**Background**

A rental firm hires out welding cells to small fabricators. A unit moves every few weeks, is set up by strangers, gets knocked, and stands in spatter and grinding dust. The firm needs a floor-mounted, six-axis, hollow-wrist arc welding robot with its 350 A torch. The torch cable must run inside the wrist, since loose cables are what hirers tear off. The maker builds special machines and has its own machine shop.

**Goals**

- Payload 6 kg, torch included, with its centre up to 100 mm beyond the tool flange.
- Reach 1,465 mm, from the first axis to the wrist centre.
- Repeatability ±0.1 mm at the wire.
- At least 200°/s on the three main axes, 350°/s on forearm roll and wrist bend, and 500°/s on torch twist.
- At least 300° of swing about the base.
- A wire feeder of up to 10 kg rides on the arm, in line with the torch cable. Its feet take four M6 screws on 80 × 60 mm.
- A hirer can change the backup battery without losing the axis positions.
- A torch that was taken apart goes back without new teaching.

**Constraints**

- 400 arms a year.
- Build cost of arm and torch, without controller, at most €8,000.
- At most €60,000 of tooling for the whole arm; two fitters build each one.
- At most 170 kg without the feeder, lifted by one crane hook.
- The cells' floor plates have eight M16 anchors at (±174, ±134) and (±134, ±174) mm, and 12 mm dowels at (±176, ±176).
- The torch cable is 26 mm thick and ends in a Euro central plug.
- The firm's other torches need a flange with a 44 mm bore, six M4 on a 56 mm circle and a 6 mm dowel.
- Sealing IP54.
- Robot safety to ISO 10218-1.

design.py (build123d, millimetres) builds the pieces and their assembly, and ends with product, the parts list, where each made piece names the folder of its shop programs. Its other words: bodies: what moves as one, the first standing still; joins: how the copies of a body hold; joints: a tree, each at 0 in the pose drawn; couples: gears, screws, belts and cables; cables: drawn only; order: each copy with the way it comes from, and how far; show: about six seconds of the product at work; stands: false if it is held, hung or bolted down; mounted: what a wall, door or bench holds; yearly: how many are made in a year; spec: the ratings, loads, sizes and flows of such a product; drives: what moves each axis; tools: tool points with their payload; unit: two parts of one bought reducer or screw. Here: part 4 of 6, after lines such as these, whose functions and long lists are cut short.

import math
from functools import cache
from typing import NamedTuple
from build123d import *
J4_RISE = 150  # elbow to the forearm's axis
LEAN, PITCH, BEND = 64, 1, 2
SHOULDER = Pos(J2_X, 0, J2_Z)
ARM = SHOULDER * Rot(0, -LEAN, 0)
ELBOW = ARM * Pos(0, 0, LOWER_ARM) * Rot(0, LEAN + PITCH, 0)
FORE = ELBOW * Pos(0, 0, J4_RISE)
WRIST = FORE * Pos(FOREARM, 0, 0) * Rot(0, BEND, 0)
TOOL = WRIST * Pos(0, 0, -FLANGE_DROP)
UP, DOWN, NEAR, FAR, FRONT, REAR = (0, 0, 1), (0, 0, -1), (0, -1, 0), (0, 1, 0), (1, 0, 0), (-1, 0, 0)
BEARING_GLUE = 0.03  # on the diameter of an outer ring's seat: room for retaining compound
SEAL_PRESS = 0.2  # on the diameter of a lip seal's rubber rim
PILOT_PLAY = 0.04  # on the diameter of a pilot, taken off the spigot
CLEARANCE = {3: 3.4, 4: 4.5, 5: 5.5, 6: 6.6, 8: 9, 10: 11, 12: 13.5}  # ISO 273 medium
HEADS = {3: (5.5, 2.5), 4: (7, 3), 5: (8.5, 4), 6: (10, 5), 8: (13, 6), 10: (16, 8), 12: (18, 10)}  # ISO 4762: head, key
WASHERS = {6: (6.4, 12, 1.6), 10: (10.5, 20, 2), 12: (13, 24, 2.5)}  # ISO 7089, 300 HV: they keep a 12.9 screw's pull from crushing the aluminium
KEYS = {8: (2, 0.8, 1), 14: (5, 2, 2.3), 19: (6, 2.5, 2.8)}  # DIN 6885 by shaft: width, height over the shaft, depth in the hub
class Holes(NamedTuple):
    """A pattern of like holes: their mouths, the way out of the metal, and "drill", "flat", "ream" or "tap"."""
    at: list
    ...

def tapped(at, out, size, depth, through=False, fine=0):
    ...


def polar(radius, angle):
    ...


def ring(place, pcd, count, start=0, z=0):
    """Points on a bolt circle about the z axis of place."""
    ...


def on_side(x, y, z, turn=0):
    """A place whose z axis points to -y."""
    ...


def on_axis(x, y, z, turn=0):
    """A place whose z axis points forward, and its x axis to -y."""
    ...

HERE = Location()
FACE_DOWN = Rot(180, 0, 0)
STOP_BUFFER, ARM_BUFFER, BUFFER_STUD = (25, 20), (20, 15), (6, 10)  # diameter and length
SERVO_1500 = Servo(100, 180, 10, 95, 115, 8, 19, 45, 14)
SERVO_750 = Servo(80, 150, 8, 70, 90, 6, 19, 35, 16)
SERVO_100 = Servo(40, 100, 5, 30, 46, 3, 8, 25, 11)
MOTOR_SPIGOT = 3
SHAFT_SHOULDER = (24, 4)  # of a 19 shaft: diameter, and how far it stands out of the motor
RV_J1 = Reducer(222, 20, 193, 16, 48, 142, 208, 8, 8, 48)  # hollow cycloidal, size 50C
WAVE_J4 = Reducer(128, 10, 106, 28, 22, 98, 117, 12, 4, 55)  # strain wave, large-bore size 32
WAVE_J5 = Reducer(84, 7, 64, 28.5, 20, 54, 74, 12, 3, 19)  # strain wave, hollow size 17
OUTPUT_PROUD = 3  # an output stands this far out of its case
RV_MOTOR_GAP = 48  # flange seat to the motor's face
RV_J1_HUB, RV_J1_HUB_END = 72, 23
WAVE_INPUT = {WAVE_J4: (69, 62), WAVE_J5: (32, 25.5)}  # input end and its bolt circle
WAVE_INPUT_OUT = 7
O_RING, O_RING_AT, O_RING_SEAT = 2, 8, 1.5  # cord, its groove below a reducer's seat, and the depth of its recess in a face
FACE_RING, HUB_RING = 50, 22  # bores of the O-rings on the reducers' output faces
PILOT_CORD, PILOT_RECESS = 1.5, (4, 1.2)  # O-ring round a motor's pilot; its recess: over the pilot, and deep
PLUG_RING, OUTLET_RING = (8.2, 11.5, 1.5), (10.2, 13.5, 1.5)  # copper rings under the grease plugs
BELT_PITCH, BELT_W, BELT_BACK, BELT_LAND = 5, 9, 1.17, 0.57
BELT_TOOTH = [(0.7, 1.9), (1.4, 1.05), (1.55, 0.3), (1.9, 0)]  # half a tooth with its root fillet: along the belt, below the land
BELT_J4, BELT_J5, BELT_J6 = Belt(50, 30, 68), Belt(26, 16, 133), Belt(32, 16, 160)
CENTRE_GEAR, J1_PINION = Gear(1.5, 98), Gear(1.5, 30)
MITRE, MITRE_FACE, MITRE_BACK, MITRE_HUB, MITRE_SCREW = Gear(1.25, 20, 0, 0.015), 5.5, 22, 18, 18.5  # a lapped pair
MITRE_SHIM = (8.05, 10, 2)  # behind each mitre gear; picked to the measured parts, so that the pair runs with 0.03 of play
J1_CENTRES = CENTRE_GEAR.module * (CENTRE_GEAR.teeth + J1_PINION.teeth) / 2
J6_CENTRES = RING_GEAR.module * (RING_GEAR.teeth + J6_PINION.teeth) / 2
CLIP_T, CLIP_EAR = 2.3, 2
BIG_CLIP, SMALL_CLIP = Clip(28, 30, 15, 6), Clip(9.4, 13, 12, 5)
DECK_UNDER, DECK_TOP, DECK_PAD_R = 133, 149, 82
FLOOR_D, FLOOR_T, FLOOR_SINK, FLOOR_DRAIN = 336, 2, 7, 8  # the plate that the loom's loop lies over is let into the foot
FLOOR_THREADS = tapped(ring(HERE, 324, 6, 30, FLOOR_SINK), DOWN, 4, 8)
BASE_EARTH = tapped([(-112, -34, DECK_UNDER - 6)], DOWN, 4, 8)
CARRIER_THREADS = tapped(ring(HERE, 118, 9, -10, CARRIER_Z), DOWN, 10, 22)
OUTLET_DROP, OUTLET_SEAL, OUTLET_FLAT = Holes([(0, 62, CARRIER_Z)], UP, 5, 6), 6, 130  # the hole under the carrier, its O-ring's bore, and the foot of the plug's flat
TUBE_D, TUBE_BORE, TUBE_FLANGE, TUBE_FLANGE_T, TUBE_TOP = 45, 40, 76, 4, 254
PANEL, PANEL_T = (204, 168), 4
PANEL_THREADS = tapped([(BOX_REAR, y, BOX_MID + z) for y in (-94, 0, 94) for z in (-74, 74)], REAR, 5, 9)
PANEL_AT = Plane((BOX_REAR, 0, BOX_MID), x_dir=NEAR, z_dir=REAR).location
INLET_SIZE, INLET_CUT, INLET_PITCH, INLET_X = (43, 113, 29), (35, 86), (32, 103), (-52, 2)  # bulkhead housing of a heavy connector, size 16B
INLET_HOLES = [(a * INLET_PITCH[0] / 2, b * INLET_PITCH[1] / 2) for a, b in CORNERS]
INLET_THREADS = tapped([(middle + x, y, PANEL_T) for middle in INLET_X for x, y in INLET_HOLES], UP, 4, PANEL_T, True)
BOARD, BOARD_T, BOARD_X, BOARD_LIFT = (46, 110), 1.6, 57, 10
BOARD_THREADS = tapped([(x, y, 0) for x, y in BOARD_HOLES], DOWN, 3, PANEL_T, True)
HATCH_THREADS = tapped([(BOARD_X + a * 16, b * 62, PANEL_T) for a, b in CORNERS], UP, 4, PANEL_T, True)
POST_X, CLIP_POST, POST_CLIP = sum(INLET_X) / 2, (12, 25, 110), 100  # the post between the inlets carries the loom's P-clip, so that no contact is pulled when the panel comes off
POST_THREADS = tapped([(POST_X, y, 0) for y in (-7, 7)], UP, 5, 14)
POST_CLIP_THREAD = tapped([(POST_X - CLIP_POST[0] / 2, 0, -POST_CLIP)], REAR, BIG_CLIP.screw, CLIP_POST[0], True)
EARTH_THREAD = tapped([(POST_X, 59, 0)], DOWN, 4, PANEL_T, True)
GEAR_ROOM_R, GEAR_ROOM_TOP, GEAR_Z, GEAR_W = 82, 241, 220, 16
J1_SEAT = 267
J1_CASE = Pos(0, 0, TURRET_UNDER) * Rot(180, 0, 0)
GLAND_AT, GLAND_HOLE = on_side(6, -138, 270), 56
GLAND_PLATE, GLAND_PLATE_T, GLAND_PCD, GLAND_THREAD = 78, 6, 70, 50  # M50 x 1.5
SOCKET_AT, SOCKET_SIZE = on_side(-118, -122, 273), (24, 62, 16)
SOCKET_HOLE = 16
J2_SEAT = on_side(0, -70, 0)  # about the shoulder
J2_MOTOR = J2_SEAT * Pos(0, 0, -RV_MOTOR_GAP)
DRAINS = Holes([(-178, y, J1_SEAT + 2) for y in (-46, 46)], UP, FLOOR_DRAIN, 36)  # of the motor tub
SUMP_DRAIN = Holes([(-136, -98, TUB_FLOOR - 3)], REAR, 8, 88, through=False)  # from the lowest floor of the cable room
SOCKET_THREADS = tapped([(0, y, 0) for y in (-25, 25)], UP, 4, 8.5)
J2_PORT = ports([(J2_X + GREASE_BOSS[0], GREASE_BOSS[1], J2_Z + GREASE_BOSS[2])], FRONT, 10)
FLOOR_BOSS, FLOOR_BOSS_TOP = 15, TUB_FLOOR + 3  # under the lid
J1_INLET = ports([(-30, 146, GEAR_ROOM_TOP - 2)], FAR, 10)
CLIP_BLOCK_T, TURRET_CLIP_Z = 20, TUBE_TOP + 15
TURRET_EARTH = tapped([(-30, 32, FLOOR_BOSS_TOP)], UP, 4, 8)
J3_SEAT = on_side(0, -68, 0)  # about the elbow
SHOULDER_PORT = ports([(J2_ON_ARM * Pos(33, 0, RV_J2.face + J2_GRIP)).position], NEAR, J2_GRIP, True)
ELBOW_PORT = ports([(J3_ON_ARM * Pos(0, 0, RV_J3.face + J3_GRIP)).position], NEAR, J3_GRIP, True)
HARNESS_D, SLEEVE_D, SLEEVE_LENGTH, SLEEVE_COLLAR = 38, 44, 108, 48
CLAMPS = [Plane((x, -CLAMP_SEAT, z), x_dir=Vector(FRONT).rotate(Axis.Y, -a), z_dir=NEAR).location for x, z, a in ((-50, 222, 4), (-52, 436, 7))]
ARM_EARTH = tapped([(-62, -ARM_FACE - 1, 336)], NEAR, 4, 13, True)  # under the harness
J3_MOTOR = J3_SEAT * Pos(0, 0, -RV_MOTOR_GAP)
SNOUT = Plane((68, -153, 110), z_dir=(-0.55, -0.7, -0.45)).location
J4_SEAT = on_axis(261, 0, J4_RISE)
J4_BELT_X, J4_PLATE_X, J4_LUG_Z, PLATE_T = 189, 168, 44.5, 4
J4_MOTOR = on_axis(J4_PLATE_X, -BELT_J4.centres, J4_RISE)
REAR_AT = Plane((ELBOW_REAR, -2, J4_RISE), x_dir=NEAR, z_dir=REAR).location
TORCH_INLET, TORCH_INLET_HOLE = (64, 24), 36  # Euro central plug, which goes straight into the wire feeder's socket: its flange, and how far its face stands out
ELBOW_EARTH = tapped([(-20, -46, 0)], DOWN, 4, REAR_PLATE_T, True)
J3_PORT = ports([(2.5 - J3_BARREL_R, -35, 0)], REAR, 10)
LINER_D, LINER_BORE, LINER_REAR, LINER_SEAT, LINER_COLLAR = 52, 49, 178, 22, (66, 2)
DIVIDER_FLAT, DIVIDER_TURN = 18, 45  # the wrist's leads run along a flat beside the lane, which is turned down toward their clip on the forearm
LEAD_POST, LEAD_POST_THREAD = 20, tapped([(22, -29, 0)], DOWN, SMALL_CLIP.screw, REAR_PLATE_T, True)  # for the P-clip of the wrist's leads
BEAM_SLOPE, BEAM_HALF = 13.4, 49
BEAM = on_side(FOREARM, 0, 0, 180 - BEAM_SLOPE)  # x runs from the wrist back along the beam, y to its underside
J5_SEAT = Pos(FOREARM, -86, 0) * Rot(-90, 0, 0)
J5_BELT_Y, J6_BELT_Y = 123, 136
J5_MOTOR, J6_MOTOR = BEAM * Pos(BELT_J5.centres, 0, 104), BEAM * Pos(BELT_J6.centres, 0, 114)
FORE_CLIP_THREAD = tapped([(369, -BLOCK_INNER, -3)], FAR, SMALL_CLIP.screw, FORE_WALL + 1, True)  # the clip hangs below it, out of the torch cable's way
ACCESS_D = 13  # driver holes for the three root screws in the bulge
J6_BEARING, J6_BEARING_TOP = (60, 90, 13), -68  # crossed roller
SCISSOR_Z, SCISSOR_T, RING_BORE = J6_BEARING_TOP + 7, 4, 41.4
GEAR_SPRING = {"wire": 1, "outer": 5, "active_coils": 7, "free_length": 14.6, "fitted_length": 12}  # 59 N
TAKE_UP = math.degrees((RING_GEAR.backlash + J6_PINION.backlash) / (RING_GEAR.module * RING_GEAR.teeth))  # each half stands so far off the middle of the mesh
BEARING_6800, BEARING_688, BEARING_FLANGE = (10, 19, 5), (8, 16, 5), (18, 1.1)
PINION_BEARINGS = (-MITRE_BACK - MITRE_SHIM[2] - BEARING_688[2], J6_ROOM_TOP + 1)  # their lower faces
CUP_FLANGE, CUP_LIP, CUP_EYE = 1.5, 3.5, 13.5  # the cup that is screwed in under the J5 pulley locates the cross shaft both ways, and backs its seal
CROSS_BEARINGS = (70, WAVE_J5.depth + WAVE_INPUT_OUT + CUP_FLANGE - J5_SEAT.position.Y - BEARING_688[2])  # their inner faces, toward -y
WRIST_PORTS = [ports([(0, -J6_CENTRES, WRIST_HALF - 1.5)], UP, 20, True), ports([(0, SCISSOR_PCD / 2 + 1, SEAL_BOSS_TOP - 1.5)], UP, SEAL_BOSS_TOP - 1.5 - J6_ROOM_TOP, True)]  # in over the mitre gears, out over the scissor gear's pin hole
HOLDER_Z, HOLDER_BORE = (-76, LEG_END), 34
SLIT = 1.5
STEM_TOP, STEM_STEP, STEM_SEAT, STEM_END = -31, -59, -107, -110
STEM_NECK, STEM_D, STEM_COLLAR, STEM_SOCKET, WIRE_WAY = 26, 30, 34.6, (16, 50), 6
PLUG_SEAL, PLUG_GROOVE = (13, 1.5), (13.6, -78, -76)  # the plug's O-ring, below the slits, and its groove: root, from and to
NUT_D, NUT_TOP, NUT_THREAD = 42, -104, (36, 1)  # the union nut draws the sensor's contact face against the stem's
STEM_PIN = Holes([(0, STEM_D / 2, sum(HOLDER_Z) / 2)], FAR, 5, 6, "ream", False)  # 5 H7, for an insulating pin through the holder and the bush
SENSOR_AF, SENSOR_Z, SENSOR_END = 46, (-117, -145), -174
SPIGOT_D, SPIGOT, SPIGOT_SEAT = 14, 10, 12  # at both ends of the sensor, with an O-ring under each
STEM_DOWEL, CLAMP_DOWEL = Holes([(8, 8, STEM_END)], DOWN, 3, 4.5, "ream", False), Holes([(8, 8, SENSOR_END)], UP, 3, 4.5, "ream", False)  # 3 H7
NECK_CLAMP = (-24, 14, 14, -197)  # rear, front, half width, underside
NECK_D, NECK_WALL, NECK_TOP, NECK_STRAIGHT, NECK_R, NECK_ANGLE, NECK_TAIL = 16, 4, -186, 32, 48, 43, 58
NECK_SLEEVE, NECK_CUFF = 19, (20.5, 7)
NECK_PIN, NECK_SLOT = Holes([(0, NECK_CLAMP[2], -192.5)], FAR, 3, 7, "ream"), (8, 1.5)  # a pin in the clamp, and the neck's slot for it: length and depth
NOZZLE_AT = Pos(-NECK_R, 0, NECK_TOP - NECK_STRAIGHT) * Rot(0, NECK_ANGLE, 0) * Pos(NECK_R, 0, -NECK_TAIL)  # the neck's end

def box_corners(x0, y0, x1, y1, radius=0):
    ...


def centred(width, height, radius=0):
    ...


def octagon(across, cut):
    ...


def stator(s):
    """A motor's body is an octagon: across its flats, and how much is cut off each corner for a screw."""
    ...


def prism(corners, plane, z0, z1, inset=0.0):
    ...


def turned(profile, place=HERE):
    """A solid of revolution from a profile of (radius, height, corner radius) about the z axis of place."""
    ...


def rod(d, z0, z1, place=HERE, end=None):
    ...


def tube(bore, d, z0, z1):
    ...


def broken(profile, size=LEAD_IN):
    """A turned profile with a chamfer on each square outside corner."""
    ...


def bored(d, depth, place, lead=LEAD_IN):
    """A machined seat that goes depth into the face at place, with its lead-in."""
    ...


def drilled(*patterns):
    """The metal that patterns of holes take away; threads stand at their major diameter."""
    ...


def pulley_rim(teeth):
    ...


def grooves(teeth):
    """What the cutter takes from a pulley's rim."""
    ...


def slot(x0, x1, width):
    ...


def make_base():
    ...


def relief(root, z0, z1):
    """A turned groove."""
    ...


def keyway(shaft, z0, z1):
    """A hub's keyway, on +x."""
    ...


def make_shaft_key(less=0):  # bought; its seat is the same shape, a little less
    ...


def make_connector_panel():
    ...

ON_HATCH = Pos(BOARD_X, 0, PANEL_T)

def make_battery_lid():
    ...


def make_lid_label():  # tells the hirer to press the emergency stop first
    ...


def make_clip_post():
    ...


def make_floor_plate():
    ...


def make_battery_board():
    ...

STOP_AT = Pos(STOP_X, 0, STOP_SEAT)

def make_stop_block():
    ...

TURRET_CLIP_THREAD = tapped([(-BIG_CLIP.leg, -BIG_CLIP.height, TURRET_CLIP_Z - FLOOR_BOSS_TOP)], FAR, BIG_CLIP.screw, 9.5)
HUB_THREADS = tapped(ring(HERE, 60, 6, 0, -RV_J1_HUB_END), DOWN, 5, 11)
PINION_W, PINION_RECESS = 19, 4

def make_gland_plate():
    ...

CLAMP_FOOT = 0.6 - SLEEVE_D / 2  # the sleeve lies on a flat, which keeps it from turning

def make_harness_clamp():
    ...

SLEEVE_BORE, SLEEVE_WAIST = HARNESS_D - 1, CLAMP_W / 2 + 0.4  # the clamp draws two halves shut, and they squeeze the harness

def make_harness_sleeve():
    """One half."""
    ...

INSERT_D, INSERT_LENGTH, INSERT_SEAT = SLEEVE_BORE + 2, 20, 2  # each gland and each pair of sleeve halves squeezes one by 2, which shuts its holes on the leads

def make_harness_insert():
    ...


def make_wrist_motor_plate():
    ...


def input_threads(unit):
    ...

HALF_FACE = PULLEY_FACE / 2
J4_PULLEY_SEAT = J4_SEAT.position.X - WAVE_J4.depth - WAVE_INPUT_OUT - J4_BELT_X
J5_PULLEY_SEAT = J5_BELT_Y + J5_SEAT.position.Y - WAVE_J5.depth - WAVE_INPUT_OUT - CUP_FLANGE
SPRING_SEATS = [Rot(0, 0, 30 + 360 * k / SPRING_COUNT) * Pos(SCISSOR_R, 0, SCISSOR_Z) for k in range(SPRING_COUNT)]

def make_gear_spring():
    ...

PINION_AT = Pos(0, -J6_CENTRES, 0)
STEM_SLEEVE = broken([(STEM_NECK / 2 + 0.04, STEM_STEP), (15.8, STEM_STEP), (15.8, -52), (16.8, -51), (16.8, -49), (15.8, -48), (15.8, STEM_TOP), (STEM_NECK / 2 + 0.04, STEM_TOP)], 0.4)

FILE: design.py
STEM_BUSH = broken([(STEM_D / 2 + 0.04, NUT_TOP + 0.3), (NUT_D / 2 + 1, NUT_TOP + 0.3), (NUT_D / 2 + 1, HOLDER_Z[1]), (HOLDER_BORE / 2 - 0.01, HOLDER_Z[1]), (HOLDER_BORE / 2 - 0.01, HOLDER_Z[0] + 3), (STEM_D / 2 + 0.04, HOLDER_Z[0] + 3)], 0.4)
BUSH_HOLE = Holes([(0, HOLDER_BORE / 2, STEM_PIN.at[0][2])], FAR, STEM_PIN.d + 0.1, 3)


def make_stem_sleeve():
    with BuildPart() as sleeve:
        add(turned(STEM_SLEEVE))
    return sleeve.part


def make_stem_bush():  # keeps the welding current off the arm's bearings
    with BuildPart() as bush:
        add(turned(STEM_BUSH))
        add(drilled(BUSH_HOLE), mode=Mode.SUBTRACT)
    return bush.part


NECK_BLOCK = box_corners(NECK_CLAMP[0], -NECK_CLAMP[2], NECK_CLAMP[1], NECK_CLAMP[2], 3)
NECK_PINCHES = [tapped([(-16, -out[1] * SLIT / 2, z)], out, 4, NECK_CLAMP[2] - SLIT / 2, True) for out, z in ((FAR, SENSOR_END - 5.5), (NEAR, NECK_CLAMP[3] + 5))]  # on the sensor, and on the neck
NECK_HOLES = [pinch.mate(NECK_CLAMP[2] + SLIT / 2) for pinch in NECK_PINCHES]
NECK_RING = (7, 2.5)  # O-ring at each end of the sensor, which keeps the gas in
CROSS_SLIT = (-3, NECK_TOP)  # how far in it goes, and its underside


def make_neck_clamp():
    with BuildPart() as clamp:
        add(prism(NECK_BLOCK, Plane.XY, NECK_CLAMP[3], SENSOR_END))
        add([bored(SPIGOT_D, SPIGOT_SEAT, Pos(0, 0, SENSOR_END)), bored(NECK_D, NECK_TOP - NECK_CLAMP[3], Pos(0, 0, NECK_CLAMP[3]) * Rot(180, 0, 0))], mode=Mode.SUBTRACT)
        add(prism(box_corners(-40, -SLIT / 2, 0, SLIT / 2), Plane.XY, NECK_CLAMP[3], SENSOR_END), mode=Mode.SUBTRACT)
        add(prism(box_corners(-40, -20, CROSS_SLIT[0], 20), Plane.XY, CROSS_SLIT[1], CROSS_SLIT[1] + SLIT), mode=Mode.SUBTRACT)
        add(drilled(*NECK_HOLES, *NECK_PINCHES, NECK_PIN, CLAMP_DOWEL), mode=Mode.SUBTRACT)
    return clamp.part


def along_neck(d, bore, start, short):
    """A tube on the swan neck's centre line, from start below its top to short of its end."""
    bend = Vector(0, 0, NECK_TOP - NECK_STRAIGHT)
    with BuildLine() as line:
        Line((0, 0, NECK_TOP - start), bend)
        TangentArc(bend, (NOZZLE_AT * Pos(0, 0, NECK_TAIL)).position, tangent=DOWN)
        Line((NOZZLE_AT * Pos(0, 0, NECK_TAIL)).position, (NOZZLE_AT * Pos(0, 0, short)).position)
    mouth = Plane.XY.offset(NECK_TOP - start)
    return Solid.sweep(Face(Wire.make_circle(d / 2, mouth), [Wire.make_circle(bore / 2, mouth)]), line.wire())


NECK_SLOT_AT = Plane((0, NECK_D / 2, NECK_TOP), x_dir=DOWN, z_dir=FAR).location


def make_swan_neck():
    length, depth = NECK_SLOT
    with BuildPart() as neck:
        add(along_neck(NECK_D, NECK_D - 2 * NECK_WALL, 0, 0))
        add(prism(slot(-2, length, NECK_PIN.d), Plane(NECK_SLOT_AT), -depth, 1), mode=Mode.SUBTRACT)
    return neck.part


NOZZLE_D, SOCKET_LAP, TIP_SEAT, NOZZLE_END = 20, 12, -30, -56
BUSH_BORE, BUSH_D, BUSH_END, BUSH_SEAT, NOZZLE_SEAT, NOZZLE_PITCH = 12, 18, -16, -2, -4, 1  # holder, bush and nozzle screw together, M12 x 1 and M18 x 1
BUSH_WALL, BUSH_LIP = (13.5, 15.5), 1.5  # the bush is glass-bonded mica, moulded between a brass liner and a brass shell that carry both threads
HOLDER_RELIEF, HOLDER_FLATS = (BUSH_BORE - 1.4, BUSH_SEAT - 2, BUSH_SEAT), (18, BUSH_SEAT, BUSH_SEAT + 5)  # the flats are for a spanner: across, from and to
TIP_HOLDER = broken([(2.5, TIP_SEAT, 0), (5, TIP_SEAT), (5, BUSH_END), (BUSH_BORE / 2, BUSH_END), (BUSH_BORE / 2, BUSH_SEAT), (NOZZLE_D / 2, BUSH_SEAT), (NOZZLE_D / 2, SOCKET_LAP), (NECK_D / 2 + 0.04, SOCKET_LAP), (NECK_D / 2 + 0.04, 0), (2.5, 0, 0)], 0.3)
TIP_THREAD = tapped([(0, 0, TIP_SEAT)], DOWN, 6, 8, True)  # for an M6 contact tip
GAS_HOLES = Holes([(0, -5, -19)], NEAR, 2, 10)
NOZZLE_BUSH = [(BUSH_WALL[0] / 2, BUSH_END), (BUSH_D / 2 - 0.7, BUSH_END), (BUSH_D / 2 - 0.7, BUSH_END + BUSH_LIP), (BUSH_WALL[1] / 2, BUSH_END + BUSH_LIP), (BUSH_WALL[1] / 2, NOZZLE_SEAT),
               (NOZZLE_D / 2, NOZZLE_SEAT), (NOZZLE_D / 2, BUSH_SEAT), (BUSH_WALL[0] / 2, BUSH_SEAT)]
BUSH_LINER, BUSH_SHELL = tube(BUSH_BORE, BUSH_WALL[0], BUSH_END, BUSH_SEAT), tube(BUSH_WALL[1], BUSH_D, BUSH_END + BUSH_LIP, NOZZLE_SEAT)
NOZZLE_CORE, NOZZLE_TAPPED = (BUSH_D - NOZZLE_PITCH) / 2, BUSH_END - 2
NOZZLE = broken([(6.5, NOZZLE_END), (7.8, NOZZLE_END), (NOZZLE_D / 2, TIP_SEAT), (NOZZLE_D / 2, NOZZLE_SEAT), (NOZZLE_CORE, NOZZLE_SEAT), (NOZZLE_CORE, TIP_SEAT)], 0.3)
NOZZLE_KNURL, NOZZLE_GROOVE = (-28, -22), (NOZZLE_D - 0.8, 1)  # a knurled band between two grooves: their root and width
NOZZLE_GROOVES = [(NOZZLE_GROOVE[0], z, z + NOZZLE_GROOVE[1]) for z in (NOZZLE_KNURL[0] - NOZZLE_GROOVE[1], NOZZLE_KNURL[1])]


def make_tip_holder():
    with BuildPart() as holder:
        add(turned(TIP_HOLDER))
        add([relief(*HOLDER_RELIEF), *drilled(TIP_THREAD, GAS_HOLES)], mode=Mode.SUBTRACT)
        across, z0, z1 = HOLDER_FLATS
        add([prism(box_corners(side * across / 2, -NOZZLE_D, side * NOZZLE_D, NOZZLE_D), Plane.XY, z0, z1) for side in (-1, 1)], mode=Mode.SUBTRACT)
    return holder.part


def make_gas_nozzle():
    with BuildPart() as nozzle:
        add(turned(NOZZLE))
        add([rod(BUSH_D, NOZZLE_TAPPED, NOZZLE_SEAT), *(relief(*groove) for groove in NOZZLE_GROOVES)], mode=Mode.SUBTRACT)
    return nozzle.part


# ======== Bought parts

def hexagon(across, z0, z1):
    return prism([polar(across / math.sqrt(3), 60 * k) for k in range(6)], Plane.XY, z0, z1)


@cache
def cap_screw(size, length):
    head, key = HEADS[size]
    with BuildPart() as screw:
        add(turned([(0, -length), (size * 0.39, -length), (size / 2, size * 0.12 - length), (size / 2, 0), (head / 2, 0), (head / 2, size * 0.9), (head * 0.45, size), (0, size)]))
        add(hexagon(key, size * 0.45, size), mode=Mode.SUBTRACT)
    return screw.part


@cache
def set_screw(size, length):
    with BuildPart() as screw:
        add(turned([(0, -length), (size * 0.39, -length), (size / 2, size * 0.12 - length), (size / 2, 0), (0, 0)]))
        add(hexagon(size / 2, -size / 2, 0), mode=Mode.SUBTRACT)
    return screw.part


def make_dowel(d, length):
    return make_revolved(broken([(0, 0), (d / 2, 0), (d / 2, length), (0, length)], d / 10))


def make_washer(bore, d, t):
    return make_revolved(tube(bore, d, 0, t))


def make_revolved(profile):
    with BuildPart() as piece:
        add(turned(profile))
    return piece.part


ANGLED_PLUG, ANGLED_LENGTH = Plane((138, 0, -0.62 * SERVO_750.length), z_dir=(*polar(1, 30), 0)).location, 46


def make_servo(s):
    (across, corner), cap = stator(s), -0.8 * s.length
    with BuildPart() as case:
        add(prism(centred(s.frame, s.frame, s.frame / 14), Plane.XY, -s.flange, 0))
        add(turned(broken([(0, 0), ((s.pilot - PILOT_PLAY) / 2, 0), ((s.pilot - PILOT_PLAY) / 2, MOTOR_SPIGOT), (0, MOTOR_SPIGOT)], 0.3)))
        add(prism(octagon(across, corner), Plane.XY, cap, -s.flange))  # stator and brake
        add(turned([(0, -s.length), (0.42 * s.frame, -s.length, 3), (0.42 * s.frame, cap), (0, cap)]))  # encoder
        add([prism(box_corners(0, -s.plug * 0.7, across / 2 + s.plug, s.plug * 0.7, 2), Plane.XY, z - s.plug * 0.6, z + s.plug * 0.6) for z in (-0.62 * s.length, -0.9 * s.length)])  # keyed plugs: power with brake, encoder
        if s is SERVO_750:  # angled power plug
            add([rod(24, across / 2, ANGLED_PLUG.position.X + 4, on_axis(0, 0, ANGLED_PLUG.position.Z)), rod(22, -4, ANGLED_LENGTH, ANGLED_PLUG, 19), rod(27, 14, 28, ANGLED_PLUG)])
        add([rod(s.frame / 2 + 0.6, -0.6 * s.length - 0.3, -s.flange - 3.7), rod((SHAFT_SHOULDER[0] if s.shaft > 15 else s.shaft) + 0.1, -s.flange - 4, MOTOR_SPIGOT)], mode=Mode.SUBTRACT)
        add(drilled(Holes(ring(HERE, s.pcd, 4, 45), UP, CLEARANCE[s.screw], s.flange)), mode=Mode.SUBTRACT)
    return case.part


def shaft_thread(s):
    return tapped([(0, 0, s.reach)], UP, 6, 16)


def make_servo_shaft(s):
    width, proud, _ = KEYS[s.shaft]
    with BuildPart() as shaft:
        add([rod(s.frame / 2, -0.6 * s.length, -s.flange - 4), rod(s.shaft, -s.flange - 4, s.reach)])
        add(prism(box_corners(0, -width / 2, s.shaft / 2 + proud, width / 2), Plane.XY, max(6, s.reach - 27), s.reach - 3))  # its key
        if s.shaft > 15:
            add(rod(SHAFT_SHOULDER[0], -s.flange - 4, SHAFT_SHOULDER[1]))
            add(drilled(shaft_thread(s)), mode=Mode.SUBTRACT)
    return shaft.part


RUN = 0.25  # gap between the parts of a reducer


def carrier_profile(u, gap):
    """The output with the collar of its main bearing."""
    r, low = u.output / 2 + gap, (2.3 if u in WAVE_INPUT else 7 - u.depth) - gap
    return [(r, low), (r, 6 - gap), (r + 2, 6 - gap), (r + 2, 12 + gap), (r, 12 + gap), (r, u.face)]


def input_hub(u):
    return RV_J1_HUB if u is RV_J1 else INPUT_SLEEVE


def groove_root(u):
    return u.body - 3.1


def make_reducer_case(u):
    body, top = (u.body - PILOT_PLAY) / 2, u.face - OUTPUT_PROUD
    with BuildPart() as case:
        add(turned(broken([(0, -u.depth), (body, -u.depth), (body, 0), (u.flange / 2, 0), (u.flange / 2, u.flange_t), (body, u.flange_t), (body, top), (0, top)])))
        inner = carrier_profile(u, RUN)
        add(turned([(0, inner[0][1]), *inner, (0, u.face)]), mode=Mode.SUBTRACT)
        if u in WAVE_INPUT:
            add([rod(u.bore + 5 + 2 * RUN, -u.depth, 3), rod(WAVE_INPUT[u][0] + 2 * RUN, -u.depth, 6 + RUN - u.depth)], mode=Mode.SUBTRACT)
        else:
            add([rod(input_hub(u) + 2 * RUN, -u.depth, 0), turned(tube(groove_root(u), u.flange, -O_RING_AT - 1.4, -O_RING_AT + 1.4))], mode=Mode.SUBTRACT)
        add(drilled(Holes(ring(HERE, u.pcd, u.count, 22.5 * (u is RV_J1)), DOWN, CLEARANCE[u.screw], u.flange_t)), mode=Mode.SUBTRACT)
    return case.part


INPUT_SLEEVE, INPUT_PINION, INPUT_START = 34, 16, 6 - RV_MOTOR_GAP
J1_OUT_THREADS = CARRIER_THREADS.moved(J1_CASE.inverse())
CARRIER_DRAIN = OUTLET_DROP._replace(out=DOWN, depth=RV_J1.face + RV_J1.depth).moved(J1_CASE.inverse())


def make_reducer_output(u, *holes):
    outer = carrier_profile(u, 0)
    outer[-1:] = [(u.output / 2 - PILOT_PLAY / 2, u.face - OUTPUT_PROUD), (u.output / 2 - PILOT_PLAY / 2, u.face)]
    with BuildPart() as output:
        add(turned([(0, outer[0][1]), *outer, (0, u.face)]))
        add(rod(u.bore, -u.depth, u.face), mode=Mode.SUBTRACT)
        if u in WAVE_INPUT:
            add(rod(u.bore + 5 + 2 * RUN, 0, u.face), mode=Mode.SUBTRACT)
        else:
            add(rod(input_hub(u) + 2 * RUN, -u.depth, (20 if u is RV_J1 else 0) + RUN), mode=Mode.SUBTRACT)
        add(drilled(*holes), mode=Mode.SUBTRACT)
    return output.part


def make_j1_input():
    with BuildPart() as hub:
        add(turned(broken(tube(RV_J1.bore, RV_J1_HUB - PILOT_PLAY, -RV_J1_HUB_END, 20), 0.3)))
        add(drilled(HUB_THREADS), mode=Mode.SUBTRACT)
    return hub.part


DRAW_GRIP = 33  # of the screw that draws an input gear onto its motor


def make_input_gear(s):
    end = s.reach - RV_MOTOR_GAP
    with BuildPart() as gear:
        add([rod(INPUT_SLEEVE, INPUT_START, 0), rod(INPUT_PINION, 0, end + DRAW_GRIP)])
        add([rod(s.shaft + 0.02, INPUT_START, end), rod(CLEARANCE[6], end, 50), keyway(s.shaft, INPUT_START, end)], mode=Mode.SUBTRACT)
    return gear.part


def make_wave_input(u):
    end, low, bore = (WAVE_INPUT[u][0] - PILOT_PLAY / 2) / 2, -u.depth - WAVE_INPUT_OUT, (u.bore + BEARING_GLUE) / 2
    with BuildPart() as shaft:
        add(turned(broken([(bore, low), (end, low), (end, 6 - u.depth), (u.bore / 2 + 2.5, 6 - u.depth), (u.bore / 2 + 2.5, u.face - 1), (bore, u.face - 1)], 0.3)))
        add(drilled(input_threads(u)), mode=Mode.SUBTRACT)
    return shaft.part

def make_belt(belt):
    (r1, r2), c, a = belt.radii, belt.centres, belt.slant
    run, wrap = c * math.cos(a), r2 * (math.pi - 2 * a)

    def spot(s, h):  # s along the pitch line from the top of the driven pulley, h outside it
        s %= belt.teeth * BELT_PITCH
        if s < run:
            return (r1 + h) * math.sin(a) + s * math.cos(a), (r1 + h) * math.cos(a) - s * math.sin(a)
        if s < run + wrap:
            t = math.pi / 2 - a - (s - run) / r2
            return c + (r2 + h) * math.cos(t), (r2 + h) * math.sin(t)
        if s < 2 * run + wrap:
            return c + (r2 + h) * math.sin(a) - (s - run - wrap) * math.cos(a), -(r2 + h) * math.cos(a) - (s - run - wrap) * math.sin(a)
        t = a - math.pi / 2 - (s - 2 * run - wrap) / r1
        return (r1 + h) * math.cos(t), (r1 + h) * math.sin(t)

    tooth = [(-u, d) for u, d in BELT_TOOTH[::-1]] + BELT_TOOTH
    inside = Wire.make_polygon([spot(k * BELT_PITCH + u, -BELT_LAND - d) for k in range(belt.teeth) for u, d in tooth])
    p, q = spot(0, BELT_BACK), spot(run, BELT_BACK)
    with BuildLine() as back:
        Line(p, q)
        ThreePointArc(q, (c + r2 + BELT_BACK, 0), (q[0], -q[1]))
        Line((q[0], -q[1]), (p[0], -p[1]))
        ThreePointArc((p[0], -p[1]), (-r1 - BELT_BACK, 0), p)
    with BuildPart() as loop:
        extrude(Face(back.wire(), [inside]), amount=BELT_W / 2, both=True)
    return loop.part


PULLEY_HUB = 7


def pulley_thread(teeth, bore, hub):
    r = pulley_rim(teeth) - 2 * bool(hub)
    return tapped([(r, 0, -(HALF_FACE + 1 + hub / 2) * bool(hub))], FRONT, 4, r - bore / 2 + 0.6, True)


def make_pulley(teeth, bore, hub, phase=0):
    rim = pulley_rim(teeth)
    with BuildPart() as pulley:
        add(rod(2 * rim, -HALF_FACE, HALF_FACE))
        add(grooves(teeth).rotate(Axis.Z, phase), mode=Mode.SUBTRACT)
        add([rod(2 * rim + 4, z, z + 1) for z in (HALF_FACE, -HALF_FACE - 1)])
        if hub:
            add(rod(2 * rim - 4, -HALF_FACE - 1 - hub, -HALF_FACE - 1))
        add([rod(bore + 0.01, -20, 20), keyway(bore, -20, 20), *drilled(pulley_thread(teeth, bore, hub))], mode=Mode.SUBTRACT)
    return pulley.part


MITRE_THREAD = tapped([(MITRE_HUB / 2, 0, MITRE_SCREW)], FRONT, 3, 5.4, True)
MITRE_LOCK = MITRE_THREAD.moved(Rot(0, 0, 90))  # a second set screw, on the shaft itself, takes up the key's play


def mitre_flank():
    """Directions from the apex up one flank, a spherical involute, from root to tip."""
    m, r, pitch = MITRE.module, MITRE.module * MITRE.teeth / 2, math.pi / 4
    base, cone = math.asin(math.sin(pitch) * math.cos(math.radians(20))), r / math.sin(pitch)
    unrolled = lambda a: math.acos(min(1, math.cos(a) / math.cos(base))) / math.sin(base) - math.acos(min(1, math.tan(base) / math.tan(a)))
    half, tip = (math.pi * m / 2 - MITRE.backlash) / (2 * r) + unrolled(pitch), pitch + math.atan(m / cone)
    rise = [(pitch - math.atan((1.25 * m + 0.1) / cone), half), *((a, half - unrolled(a)) for a in (base + (tip - base) * (k / 5) ** 1.5 for k in range(6)))]
    return [Vector(math.sin(a) * math.cos(b), math.sin(a) * math.sin(b), math.cos(a)) for a, b in rise]


def make_mitre_gear():
    """The cones meet at the origin; the hub looks up."""
    m, r, half = MITRE.module, MITRE.module * MITRE.teeth / 2, math.sqrt(0.5)
    near, side = 1 - MITRE_FACE * half / r, [p * (2 * r / (p.X + p.Z)) for p in mitre_flank()]
    other = [Vector(p.X, -p.Y, p.Z) for p in side]
    heel = Wire([Edge.make_line(other[0], side[0]), Edge.make_line(*side[:2]), Edge.make_spline(side[1:]), Edge.make_line(side[-1], other[-1]), Edge.make_spline(other[:0:-1]), Edge.make_line(other[1], other[0])])
    tooth = Solid.make_loft([heel, scale(heel, near, about=(0, 0, 0)).wire()], ruled=True)
    root, back = (r - 1.25 * m * half + 0.02, r + 1.25 * m * half), r + 2
    with BuildPart() as gear:
        add(turned([(4, root[1] * near), (root[0] * near, root[1] * near), root, (root[0] - 1, back), (MITRE_HUB / 2, back), (MITRE_HUB / 2, MITRE_BACK), (4, MITRE_BACK)]))
        add([tooth.rotate(Axis.Z, 360 * k / MITRE.teeth) for k in range(MITRE.teeth)])
        add([keyway(8, 0, MITRE_BACK), *drilled(MITRE_THREAD, MITRE_LOCK)], mode=Mode.SUBTRACT)
    return gear.part


def make_race(size, outer):
    bore, d, width = size
    split = bore + (d - bore) * (0.48 if size is J6_BEARING else 0.325)
    return make_revolved(broken(tube(split + 0.45, d, 0, width) if outer else tube(bore, split, 0, width), 0.2))


def make_flanged_race():
    (d, t), top = BEARING_FLANGE, BEARING_688[2]
    with BuildPart() as race:
        add([make_race(BEARING_688, True), turned(tube(BEARING_688[1] - 1, d, top - t, top))])
    return race.part


def make_lip_seal(size):
    bore, d, width = size[0] / 2, (size[1] + SEAL_PRESS) / 2, size[2]
    return make_revolved([(bore + 1, 0), (d, 0), (d, width), (d - 1.2, width), (d - 1.2, 1.2), (bore + 2, 1.2), (bore + 2, width - 1), (bore, width - 1), (bore, width - 2)])


def make_o_ring(bore, cord=O_RING):
    with BuildPart() as seal:
        Torus((bore + cord) / 2, cord / 2)
    return seal.part


def make_gland():
    with BuildPart() as gland:
        add(turned([(0, -7), (GLAND_THREAD / 2, -7), (GLAND_THREAD / 2, 0), (26, 0), (26, 20), (27, 20), (27, 26, 4), (0, 26)]))
        add([hexagon(55, z0, z1) & rod(61, z0, z1) for z0, z1 in ((0, 6), (10, 19))])
        add([rod(SLEEVE_BORE - 4, -7, INSERT_SEAT), rod(SLEEVE_BORE, INSERT_SEAT, INSERT_SEAT + INSERT_LENGTH), rod(INSERT_D, INSERT_SEAT + INSERT_LENGTH, 26)], mode=Mode.SUBTRACT)  # as it stands closed on its insert
    return gland.part


def make_eye_bolt():
    with BuildPart() as eye:
        add(turned([(0, -17), (5, -17), (5, 0), (12.5, 0), (11, 8), (0, 8)]))
        with Locations((0, 0, 22.6)):
            Torus(17.5, 5, rotation=(0, 90, 0))
    return eye.part


def make_grease_plug(size=8):
    with BuildPart() as plug:
        add(turned([(0, -8), (size / 2, -8), (size / 2, 0), (size / 2 + 2, 0), (size / 2 + 2, 3), (0, 3)]))
        add(hexagon(size / 2, -2, 3), mode=Mode.SUBTRACT)
    return plug.part


def make_buffer(d, length):
    size, stud = BUFFER_STUD
    return make_revolved([(0, -stud), (size / 2, -stud), (size / 2, 0), (d / 2, 0), (d / 2, length, 2), (0, length)])


SHOULDER_STUD = 4.5


def make_scissor_screw():
    """DIN 923, M3."""
    with BuildPart() as screw:
        add(turned([(0, -SHOULDER_STUD), (1.5, -SHOULDER_STUD), (1.5, 0), (2, 0), (2, SCISSOR_T), (3.5, SCISSOR_T), (3.5, SCISSOR_T + 1.8, 0.4), (0, SCISSOR_T + 1.8)]))
        add(prism(centred(8, 0.8), Plane.XY, SCISSOR_T + 0.9, SCISSOR_T + 2), mode=Mode.SUBTRACT)
    return screw.part


def make_feeder_socket():
    width, height, depth = SOCKET_SIZE
    with BuildPart() as socket:
        add([prism(centred(width, height, 3), Plane.XY, 0, 5), prism(centred(width - 3, 38, 3), Plane.XY, 5, depth), rod(12, depth, depth + 7), rod(SOCKET_HOLE - 2, -8, 0)])
        add(drilled(SOCKET_THREADS.mate(5)), mode=Mode.SUBTRACT)
    return socket.part


def make_inlet():
    width, height, depth = INLET_SIZE
    with BuildPart() as inlet:
        add([prism(centred(width, height, 4), Plane.XY, 0, 4), prism(centred(width - 4, height - 20, 4), Plane.XY, 4, depth), prism(centred(*INLET_CUT, 3), Plane.XY, -20, 0, 0.5)])
        add(prism(centred(*INLET_CUT, 3), Plane.XY, depth - 12, depth, 1), mode=Mode.SUBTRACT)
        add([prism(centred(width + 4, 6), Plane.XY.shift_origin((0, y, 0)), 12, depth + 6).cut(prism(centred(width - 4, 100), Plane.XY, 0, 60)) for y in (-24, 24)])  # locking levers
        add(drilled(Holes([(x, y, 4) for x, y in INLET_HOLES], UP, CLEARANCE[4], 4)), mode=Mode.SUBTRACT)
    return inlet.part


def make_torch_inlet():
    d, depth = TORCH_INLET
    with BuildPart() as inlet:
        add(turned([(3, -22), (17, -22), (17, 0), (d / 2, 0), (d / 2, 5), (17, 5), (17, depth), (3, depth)]))
        add(turned(broken(tube(33, 44, depth - 10, depth + 12), 1)))  # union nut, M33 x 2
        add([turned(broken(tube(6, 15, depth - 1, depth + 18))), rod(5, depth, depth + 14, Pos(0, -11.5, 0))])  # current pin round the wire, and gas nipple
        add(drilled(Holes(ring(HERE, 54, 3, 90, 5), UP, CLEARANCE[4], 5)), mode=Mode.SUBTRACT)
    return inlet.part


def make_cable_plug():
    with BuildPart() as plug:
        add(turned(broken(tube(WIRE_WAY, STEM_SOCKET[0] - PILOT_PLAY, STEM_TOP - STEM_SOCKET[1], STEM_TOP))))
        add(relief(*PLUG_GROOVE), mode=Mode.SUBTRACT)
    return plug.part


BOARD_STANDOFF = (3, 5.5, BOARD_LIFT, PANEL_T)  # thread, across flats, length, stud
LEAD_STANDOFF = (LEAD_POST_THREAD.d, 8, LEAD_POST, 6)


def make_standoff(size, across, length, stud):
    with BuildPart() as post:
        add([hexagon(across, 0, length), rod(size, -stud, 0)])
        add(rod(size, length - 2 * size, length), mode=Mode.SUBTRACT)
    return post.part


def make_p_clip(c):
    """Band and rubber lining as one; the screw is at the origin, the leads run along x."""
    half = c.width / 2
    with BuildPart() as clip:
        add([turned(tube(c.bore, c.bore + 2 * CLIP_T, -half, half), on_axis(0, c.leg, c.height)), prism(box_corners(-half + 0.5, -half, half - 0.5, c.leg, 1), Plane.XY, -0.1, CLIP_EAR)])
        add([rod(c.screw + 0.4, 0, CLIP_EAR), prism(centred(120, 120), Plane.XY, -1, 0)], mode=Mode.SUBTRACT)
    return clip.part


EARTH_T, EARTH_END, LOCK_WASHER_T = 1.6, (14, 0, 2.1), 0.5


def make_earth_lug():
    with BuildPart() as lug:
        add([rod(8, 0, EARTH_T), prism(box_corners(0, -2.1, EARTH_END[0], 2.1), Plane.XY, 0, EARTH_T), prism(box_corners(7, -2.1, EARTH_END[0], 2.1), Plane.XY, EARTH_T, 2 * EARTH_END[2])])
        add(rod(4.3, 0, EARTH_T), mode=Mode.SUBTRACT)
    return lug.part


SENSOR_CORE = [(15, SENSOR_END + 0.5), (15, SENSOR_END + 7), (12, SENSOR_END + 7), (12, SENSOR_Z[1] - 7), (20, SENSOR_Z[1] - 7), (20, SENSOR_Z[1])]  # under the boot
SENSOR_BANDS = [tube(43.4, 45, SENSOR_Z[1] - 6, SENSOR_Z[1] - 1.5), tube(33.4, 35, SENSOR_END + 2.5, SENSOR_END + 6.5)]  # each squeezes the boot by 0.3


def make_shock_sensor():
    (top, low), r = SENSOR_Z, SPIGOT_D / 2 - 0.01
    with BuildPart() as sensor:
        add(prism(octagon(SENSOR_AF, 12), Plane.XY, low, top))
        add(turned([(0, SENSOR_END - SPIGOT), (r, SENSOR_END - SPIGOT), (r, SENSOR_END), (15, SENSOR_END), *SENSOR_CORE[1:], (20, top), (0, top)]))
        add([rod(NUT_THREAD[0], top, STEM_END), rod(2 * r, STEM_END, STEM_END + SPIGOT)])  # thread for the union nut, and spigot
        add(prism(box_corners(18, -19, 31, -3, 3), Plane.XY, low + 1, top - 2))  # socket of its lead
        add([prism(slot(0, 14, width), Plane((31, -11, low + 6), x_dir=UP, z_dir=FRONT), 0, proud) for width, proud in ((9, 1.5), (4, 3))])  # its lid
        add([rod(WIRE_WAY, SENSOR_END - SPIGOT, STEM_END + SPIGOT), *drilled(STEM_DOWEL._replace(out=UP), CLAMP_DOWEL._replace(out=DOWN))], mode=Mode.SUBTRACT)
    return sensor.part


def make_neck_sleeve():
    with BuildPart() as sleeve:
        add(along_neck(NECK_SLEEVE, NECK_D, NECK_TOP - NECK_CLAMP[3] + 0.3, SOCKET_LAP + NECK_CUFF[1]))
        add(turned(tube(NECK_D, NECK_CUFF[0], SOCKET_LAP + 0.3, SOCKET_LAP + NECK_CUFF[1]), NOZZLE_AT))  # its end is turned back
    return sleeve.part


SENSOR_BOOT = [*SENSOR_CORE, (22, SENSOR_Z[1]), (22, SENSOR_Z[1] - 7), (21, SENSOR_END + 16, 1.5), (14, SENSOR_END + 14), (18.5, SENSOR_END + 12, 1.5), (18.5, SENSOR_END + 7), (17, SENSOR_END + 7), (17, SENSOR_END + 0.5)]
CONTACT_TIP = [(0.6, -22), (2, -22), (4, -14), (4, 0), (3, 0), (3, 6), (0.6, 6)]
HOLE_PLUG = [(5.4, -9), (6.1, -9), (ACCESS_D / 2 + 0.35, -6.6), (ACCESS_D / 2 - 0.1, -6.2), (ACCESS_D / 2 - 0.1, 0), (8, 0), (7, 1.5), (0, 1.5), (0, 0), (5.4, 0)]
TUBE_GROMMET = [(18.7, -14), (TUBE_BORE / 2 - 0.3, -14), (TUBE_BORE / 2 + 0.04, -11), (TUBE_BORE / 2 + 0.04, 0), (22, 0), (22, 2.5, 1), (18.7, 2.5, 1)]
GROMMET = [(0, -7), (7.5, -7), (7.5, -8), (11.5, -8), (11.5, -6.4), (10, -6.4), (10, 0), (12, 0), (12, 2), (7.5, 2), (7.5, -2), (0, -2)]
ELBOW_LANES, FOREARM_LANES = [(7, 0, -3.5), (5, 2.5, 3), (4, -3, 3)], [(4, *polar(3.5, 90 * k)) for k in range(4)]  # the leads in each grommet: diameter, x and y
DRAIN_PLUG = [(0, -5), ((FLOOR_DRAIN - BEARING_GLUE) / 2, -5), ((FLOOR_DRAIN - BEARING_GLUE) / 2, 0), (0, 0)]


def make_grommet(lanes):
    """Its web has a tight hole for each lead."""
    with BuildPart() as grommet:
        add(turned(GROMMET))
        add([rod(d, -8, 0, Pos(x, y, 0)) for d, x, y in lanes], mode=Mode.SUBTRACT)
    return grommet.part


# ======== Where the moving parts stand
J1_SHAFT_TURN = Rot(0, 0, 180 / J1_PINION.teeth)
J1_PINION_AT = Pos(-J1_CENTRES, 0, J1_SEAT - SERVO_1500.reach - PINION_RECESS) * J1_SHAFT_TURN.inverse()
J1_GEAR_AT = Pos(0, 0, GEAR_Z - 2)
J2_UNIT, J2_SERVO = SHOULDER * J2_SEAT, SHOULDER * J2_MOTOR * Rot(0, 0, -90)
J3_UNIT, J3_SERVO = ELBOW * J3_SEAT, ELBOW * J3_MOTOR
J4_UNIT, J4_SERVO, J4_BELT = ELBOW * J4_SEAT, ELBOW * J4_MOTOR, ELBOW * on_axis(J4_BELT_X, 0, J4_RISE)
J4_CASE = J4_SERVO * Rot(0, 0, -90)  # plugs up
J5_UNIT, J5_SERVO, J6_SERVO = FORE * J5_SEAT, FORE * J5_MOTOR, FORE * J6_MOTOR
J5_BELT, J6_BELT = FORE * BEAM * Pos(0, 0, J5_BELT_Y), FORE * BEAM * Pos(0, 0, J6_BELT_Y)
J4_PULLEY_AT, J5_PULLEY_AT = J4_BELT * Rot(0, 0, BELT_J4.phases[0]), J5_BELT * Rot(0, 0, BELT_J5.phases[0]) * Rot(180, 0, 0)
J4_INPUT = J4_PULLEY_AT * Pos(0, 0, J4_PULLEY_SEAT + WAVE_J4.depth + WAVE_INPUT_OUT)
J5_INPUT = J5_PULLEY_AT * Pos(0, 0, J5_PULLEY_SEAT + CUP_FLANGE + WAVE_J5.depth + WAVE_INPUT_OUT)
CUP_AT = J5_PULLEY_AT * Pos(0, 0, J5_PULLEY_SEAT + CUP_FLANGE)
J4_DRIVER, J5_DRIVER, J6_DRIVER = (at * Pos(b.centres, 0, 0) * Rot(0, 0, b.phases[1]) for at, b in ((J4_BELT, BELT_J4), (J5_BELT, BELT_J5), (J6_BELT, BELT_J6)))
CROSS_TURN = 90 + 180 / MITRE.teeth
CROSS = WRIST * on_side(0, 0, 0, CROSS_TURN)
PINION = WRIST * PINION_AT * Rot(0, 0, 90)
CROSS_MITRE, PINION_MITRE = CROSS * Pos(0, 0, J6_CENTRES), PINION * Rot(180, 0, 0)
J6_PULLEY_PHASE = 180 - BEAM_SLOPE + BELT_J6.phases[0] + BEND - CROSS_TURN
RING_GEAR_AT, SCISSOR_AT = WRIST * Rot(0, 0, 90 - TAKE_UP), WRIST * Rot(0, 0, 90 + TAKE_UP)
SPRINGS_AT = [WRIST * Rot(0, 0, 90) * seat * Rot(-90, 0, 0) * Pos(0, 0, -GEAR_SPRING["fitted_length"] / 2) for seat in SPRING_SEATS]
GLANDS = [GLAND_AT, ELBOW * SNOUT]
CLAMPS_AT = [ARM * c * Pos(0, 0, -CLAMP_FOOT) * Rot(90, 0, 0) for c in CLAMPS]
BATTERY_LID_AT = PANEL_AT * ON_HATCH
BOARD_AT = BATTERY_LID_AT * Pos(0, 0, -BOARD_LIFT) * Rot(0, 180, 0)
EARTHS = [PANEL_AT * Pos(EARTH_THREAD.at[0]) * Rot(0, 180, 0) * Rot(0, 0, -90), Pos(TURRET_EARTH.at[0]), Pos(BASE_EARTH.at[0]) * Rot(0, 180, 0), ARM * Plane(ARM_EARTH.at[0], x_dir=DOWN, z_dir=NEAR).location,
          ELBOW * REAR_AT * Pos(ELBOW_EARTH.at[0]) * FACE_DOWN]  # each on a bare seat
EARTH_LUGS = [place * Pos(0, 0, LOCK_WASHER_T) for place in EARTHS]  # the toothed washer lies under the lug, and bites into the metal
BIG_CLIPS = [PANEL_AT * Plane(POST_CLIP_THREAD.at[0], x_dir=DOWN, z_dir=REAR).location, Plane(Vector(TURRET_CLIP_THREAD.at[0]) + Vector(0, 0, FLOOR_BOSS_TOP), x_dir=UP, z_dir=FAR).location]
LEAD_POST_AT = ELBOW * REAR_AT * Pos(LEAD_POST_THREAD.at[0]) * FACE_DOWN
SMALL_CLIPS = [LEAD_POST_AT * Pos(0, 0, LEAD_POST), FORE * Plane(FORE_CLIP_THREAD.at[0], x_dir=FRONT, z_dir=FAR).location]
DIVIDER_AT = FORE * on_axis(LINER_REAR, 0, 0, DIVIDER_TURN)
PORTS = [*J1_INLET.seats(), *J2_PORT.seats(), ARM * SHOULDER_PORT.seats()[0], ELBOW * J3_PORT.seats()[0], ARM * ELBOW_PORT.seats()[0], *(WRIST * port.seats()[0] for port in WRIST_PORTS)]
DRAIN_SEATS = [*DRAINS.seats(), *SUMP_DRAIN.seats(-4), Pos(0, 0, FLOOR_SINK)]  # outer faces of the drain plugs: three in the turret, one in the floor plate
IN_RECESS, ON_PILOT = Pos(0, 0, O_RING_SEAT / 2), Pos(0, 0, PILOT_RECESS[1] / 2)
TIP = TOOL * NOZZLE_AT
RADIAL = Rot(0, 90, 0)


def laid(*stops):
    """A bundle's way through stops (body, frame, point, direction): each body with a place that looks along the way, and doesn't twist against the one before."""
    places, across, before = [], Vector(FRONT), None
    for body, frame, point, direction in stops:
        spot = Plane(frame * Plane(point, z_dir=direction).location)
        before = before or spot.z_dir
        across -= (before + spot.z_dir) * (across.dot(spot.z_dir) / (1 + before.dot(spot.z_dir)))
        places.append((body, Plane(spot.origin, x_dir=across, z_dir=spot.z_dir).location))
        before = spot.z_dir
    return places


# The loom runs free for 0.75 m, from the turret's P-clip down the tube and in a loose loop round the drum to the P-clip on the panel: J1 twists it by 220 degrees a metre.
# The same loop lets the panel be drawn 300 out of the box
LOOM_LANE = (POST_X - CLIP_POST[0] / 2 - BIG_CLIP.height, -BIG_CLIP.leg)  # on the panel
LOOM = laid(("turret", HERE, (0, 0, TURRET_CLIP_Z + BIG_CLIP.width / 2), DOWN), ("base", HERE, (0, 0, DECK_UNDER - 7), DOWN),
            ("base", HERE, (25, -34, 54), (0.73, -0.39, -0.56)), ("base", HERE, (104, -24, 27), (0.76, 0.64, -0.07)), ("base", HERE, (126, 57, 27), (-0.35, 0.94, 0.04)),
            ("base", HERE, (59, 108, 39), (-0.97, 0.14, 0.21)), ("base", HERE, (-26, 91, 57), (-0.89, -0.42, 0.18)),
            *[("base", PANEL_AT, (*LOOM_LANE, -POST_CLIP + along), UP) for along in (-40, BIG_CLIP.width / 2)])
IN_GLAND = GLAND_PLATE_T + INSERT_SEAT + INSERT_LENGTH  # the outer face of a gland's insert
HARNESS = laid(("turret", GLAND_AT, (0, 0, -4), UP), ("turret", GLAND_AT, (0, 0, IN_GLAND), UP), ("turret", HERE, (37, -225, 256), (0.8, -0.5, -0.3)), ("turret", HERE, (111, -244, 247), (0.9, -0.1, 0.4)),  # loop under the shoulder
               ("lower arm", ARM, (-57, -253, -36), (0.9, -0.1, 0.4)), ("lower arm", ARM, (-20, -253, 39), (0.1, 0.2, 1)),
               *[("lower arm", place, (0, 0, z * SLEEVE_LENGTH / 2), DOWN) for place in CLAMPS_AT for z in (1, -1)],
               ("lower arm", ARM, (-118, -194, 660), (-0.35, 0, 1)), ("lower arm", ARM, (-88, -226, 749), (1, -0.35, 0.05)),  # loop round the elbow
               ("elbow", ELBOW, (-20, -250, 49), (0.9, 0.4, 0.3)), ("elbow", GLANDS[1], (0, 0, IN_GLAND), DOWN), ("elbow", GLANDS[1], (0, 0, -4), DOWN))
INSERTS = [HARNESS[stop][1] * Pos(0, 0, along) for stop, along in ((1, -INSERT_LENGTH), (6, (SLEEVE_LENGTH - INSERT_LENGTH) / 2), (8, (SLEEVE_LENGTH - INSERT_LENGTH) / 2), (-2, 0))]


def screws(place, holes, grip, length):
    return [place * seat * cap_screw(holes.d, length) for seat in holes.seats(grip)]


def grub(place, thread, shaft, length):
    """A set screw whose tip is on the shaft's key."""
    return place * Pos(shaft / 2 + KEYS[shaft][1] + length, 0, Vector(thread.at[0]).Z) * RADIAL * set_screw(thread.d, length)


if __name__ == "__main__":
    big_servo, big_shaft, gland_plate, gland, plug, drain_plug = make_servo(SERVO_1500), make_servo_shaft(SERVO_1500), make_gland_plate(), make_gland(), make_grease_plug(), make_revolved(DRAIN_PLUG)
    motor_plate, small_pulley, mitre, clamp, sleeve = make_wrist_motor_plate(), make_pulley(BELT_J5.driver, SERVO_100.shaft, PULLEY_HUB), make_mitre_gear(), make_harness_clamp(), make_harness_sleeve()
    inlet, standoff, hole_plug, tube_grommet, lug, key = make_inlet(), make_standoff(*BOARD_STANDOFF), make_revolved(HOLE_PLUG), make_revolved(TUBE_GROMMET), make_earth_lug(), make_shaft_key()
    face_ring, pilot_ring, plug_ring, lock_washer, dowel = make_o_ring(FACE_RING), make_o_ring(SERVO_1500.pilot, PILOT_CORD), make_washer(*PLUG_RING), make_washer(4.3, 8, LOCK_WASHER_T), make_dowel(4, 12)
    shoulder_washer, elbow_washer = make_washer(*WASHERS[12]), make_washer(*WASHERS[10])
    big_clip, small_clip, stop_buffer, arm_buffer, eye, shim = make_p_clip(BIG_CLIP), make_p_clip(SMALL_CLIP), make_buffer(*STOP_BUFFER), make_buffer(*ARM_BUFFER), make_eye_bolt(), make_washer(*MITRE_SHIM)
    root_washer, scissor_screw, spring, small_dowel, gas_ring = make_washer(*WASHERS[6]), make_scissor_screw(), make_gear_spring(), make_dowel(3, 8), make_o_ring(*NECK_RING)
    races = [CROSS * Pos(0, 0, CROSS_BEARINGS[0]), PINION * Pos(0, 0, PINION_BEARINGS[1])]
    outer_6800, inner_6800, insert = make_race(BEARING_6800, True), make_race(BEARING_6800, False), make_harness_insert()
    assembly = Compound(children=[
        HERE * make_base(),  # Base-1
        PANEL_AT * make_connector_panel(),  # Connector panel-1
        *screws(HERE, PANEL_THREADS, PANEL_T, 10),  # Panel screw
        PANEL_AT * Pos(INLET_X[0], 0, PANEL_T) * inlet,  # Power inlet-1
        PANEL_AT * Pos(INLET_X[1], 0, PANEL_T) * inlet,  # Signal inlet-1
        *screws(PANEL_AT, INLET_THREADS, 4, 8),  # Inlet screw
        BATTERY_LID_AT * make_battery_lid(),  # Battery lid-1
        *screws(PANEL_AT, HATCH_THREADS, PANEL_T, 8),  # Battery lid screw
        BATTERY_LID_AT * Pos(0, 0, PANEL_T) * make_lid_label(),  # Lid label-1
        *[BATTERY_LID_AT * seat * standoff for seat in BOARD_THREADS.seats()],  # Standoff
        BOARD_AT * make_battery_board(),  # Battery board-1
        *screws(BATTERY_LID_AT, BOARD_THREADS, BOARD_LIFT + BOARD_T, 6),  # Board screw
        *[place * lug for place in EARTH_LUGS],  # Earth lug
        *[place * lock_washer for place in EARTHS],  # Earth washer
        *[place * Pos(0, 0, EARTH_T) * cap_screw(4, 8) for place in EARTH_LUGS],  # Earth screw
        Pos(0, 0, FLOOR_SINK - FLOOR_T) * make_floor_plate(),  # Floor plate-1
        *screws(HERE, FLOOR_THREADS, FLOOR_T, 8),  # Floor screw
        *[seat * drain_plug for seat in DRAIN_SEATS],  # Drain plug

        PANEL_AT * make_clip_post(),  # Clip post-1
        *screws(PANEL_AT, POST_THREADS, PANEL_T, 16),  # Post screw
        *[place * big_clip for place in BIG_CLIPS],  # P-clip
        *[place * Pos(0, 0, CLIP_EAR) * cap_screw(BIG_CLIP.screw, 10) for place in BIG_CLIPS],  # Clip screw
        STOP_AT * make_stop_block(),  # Stop block-1
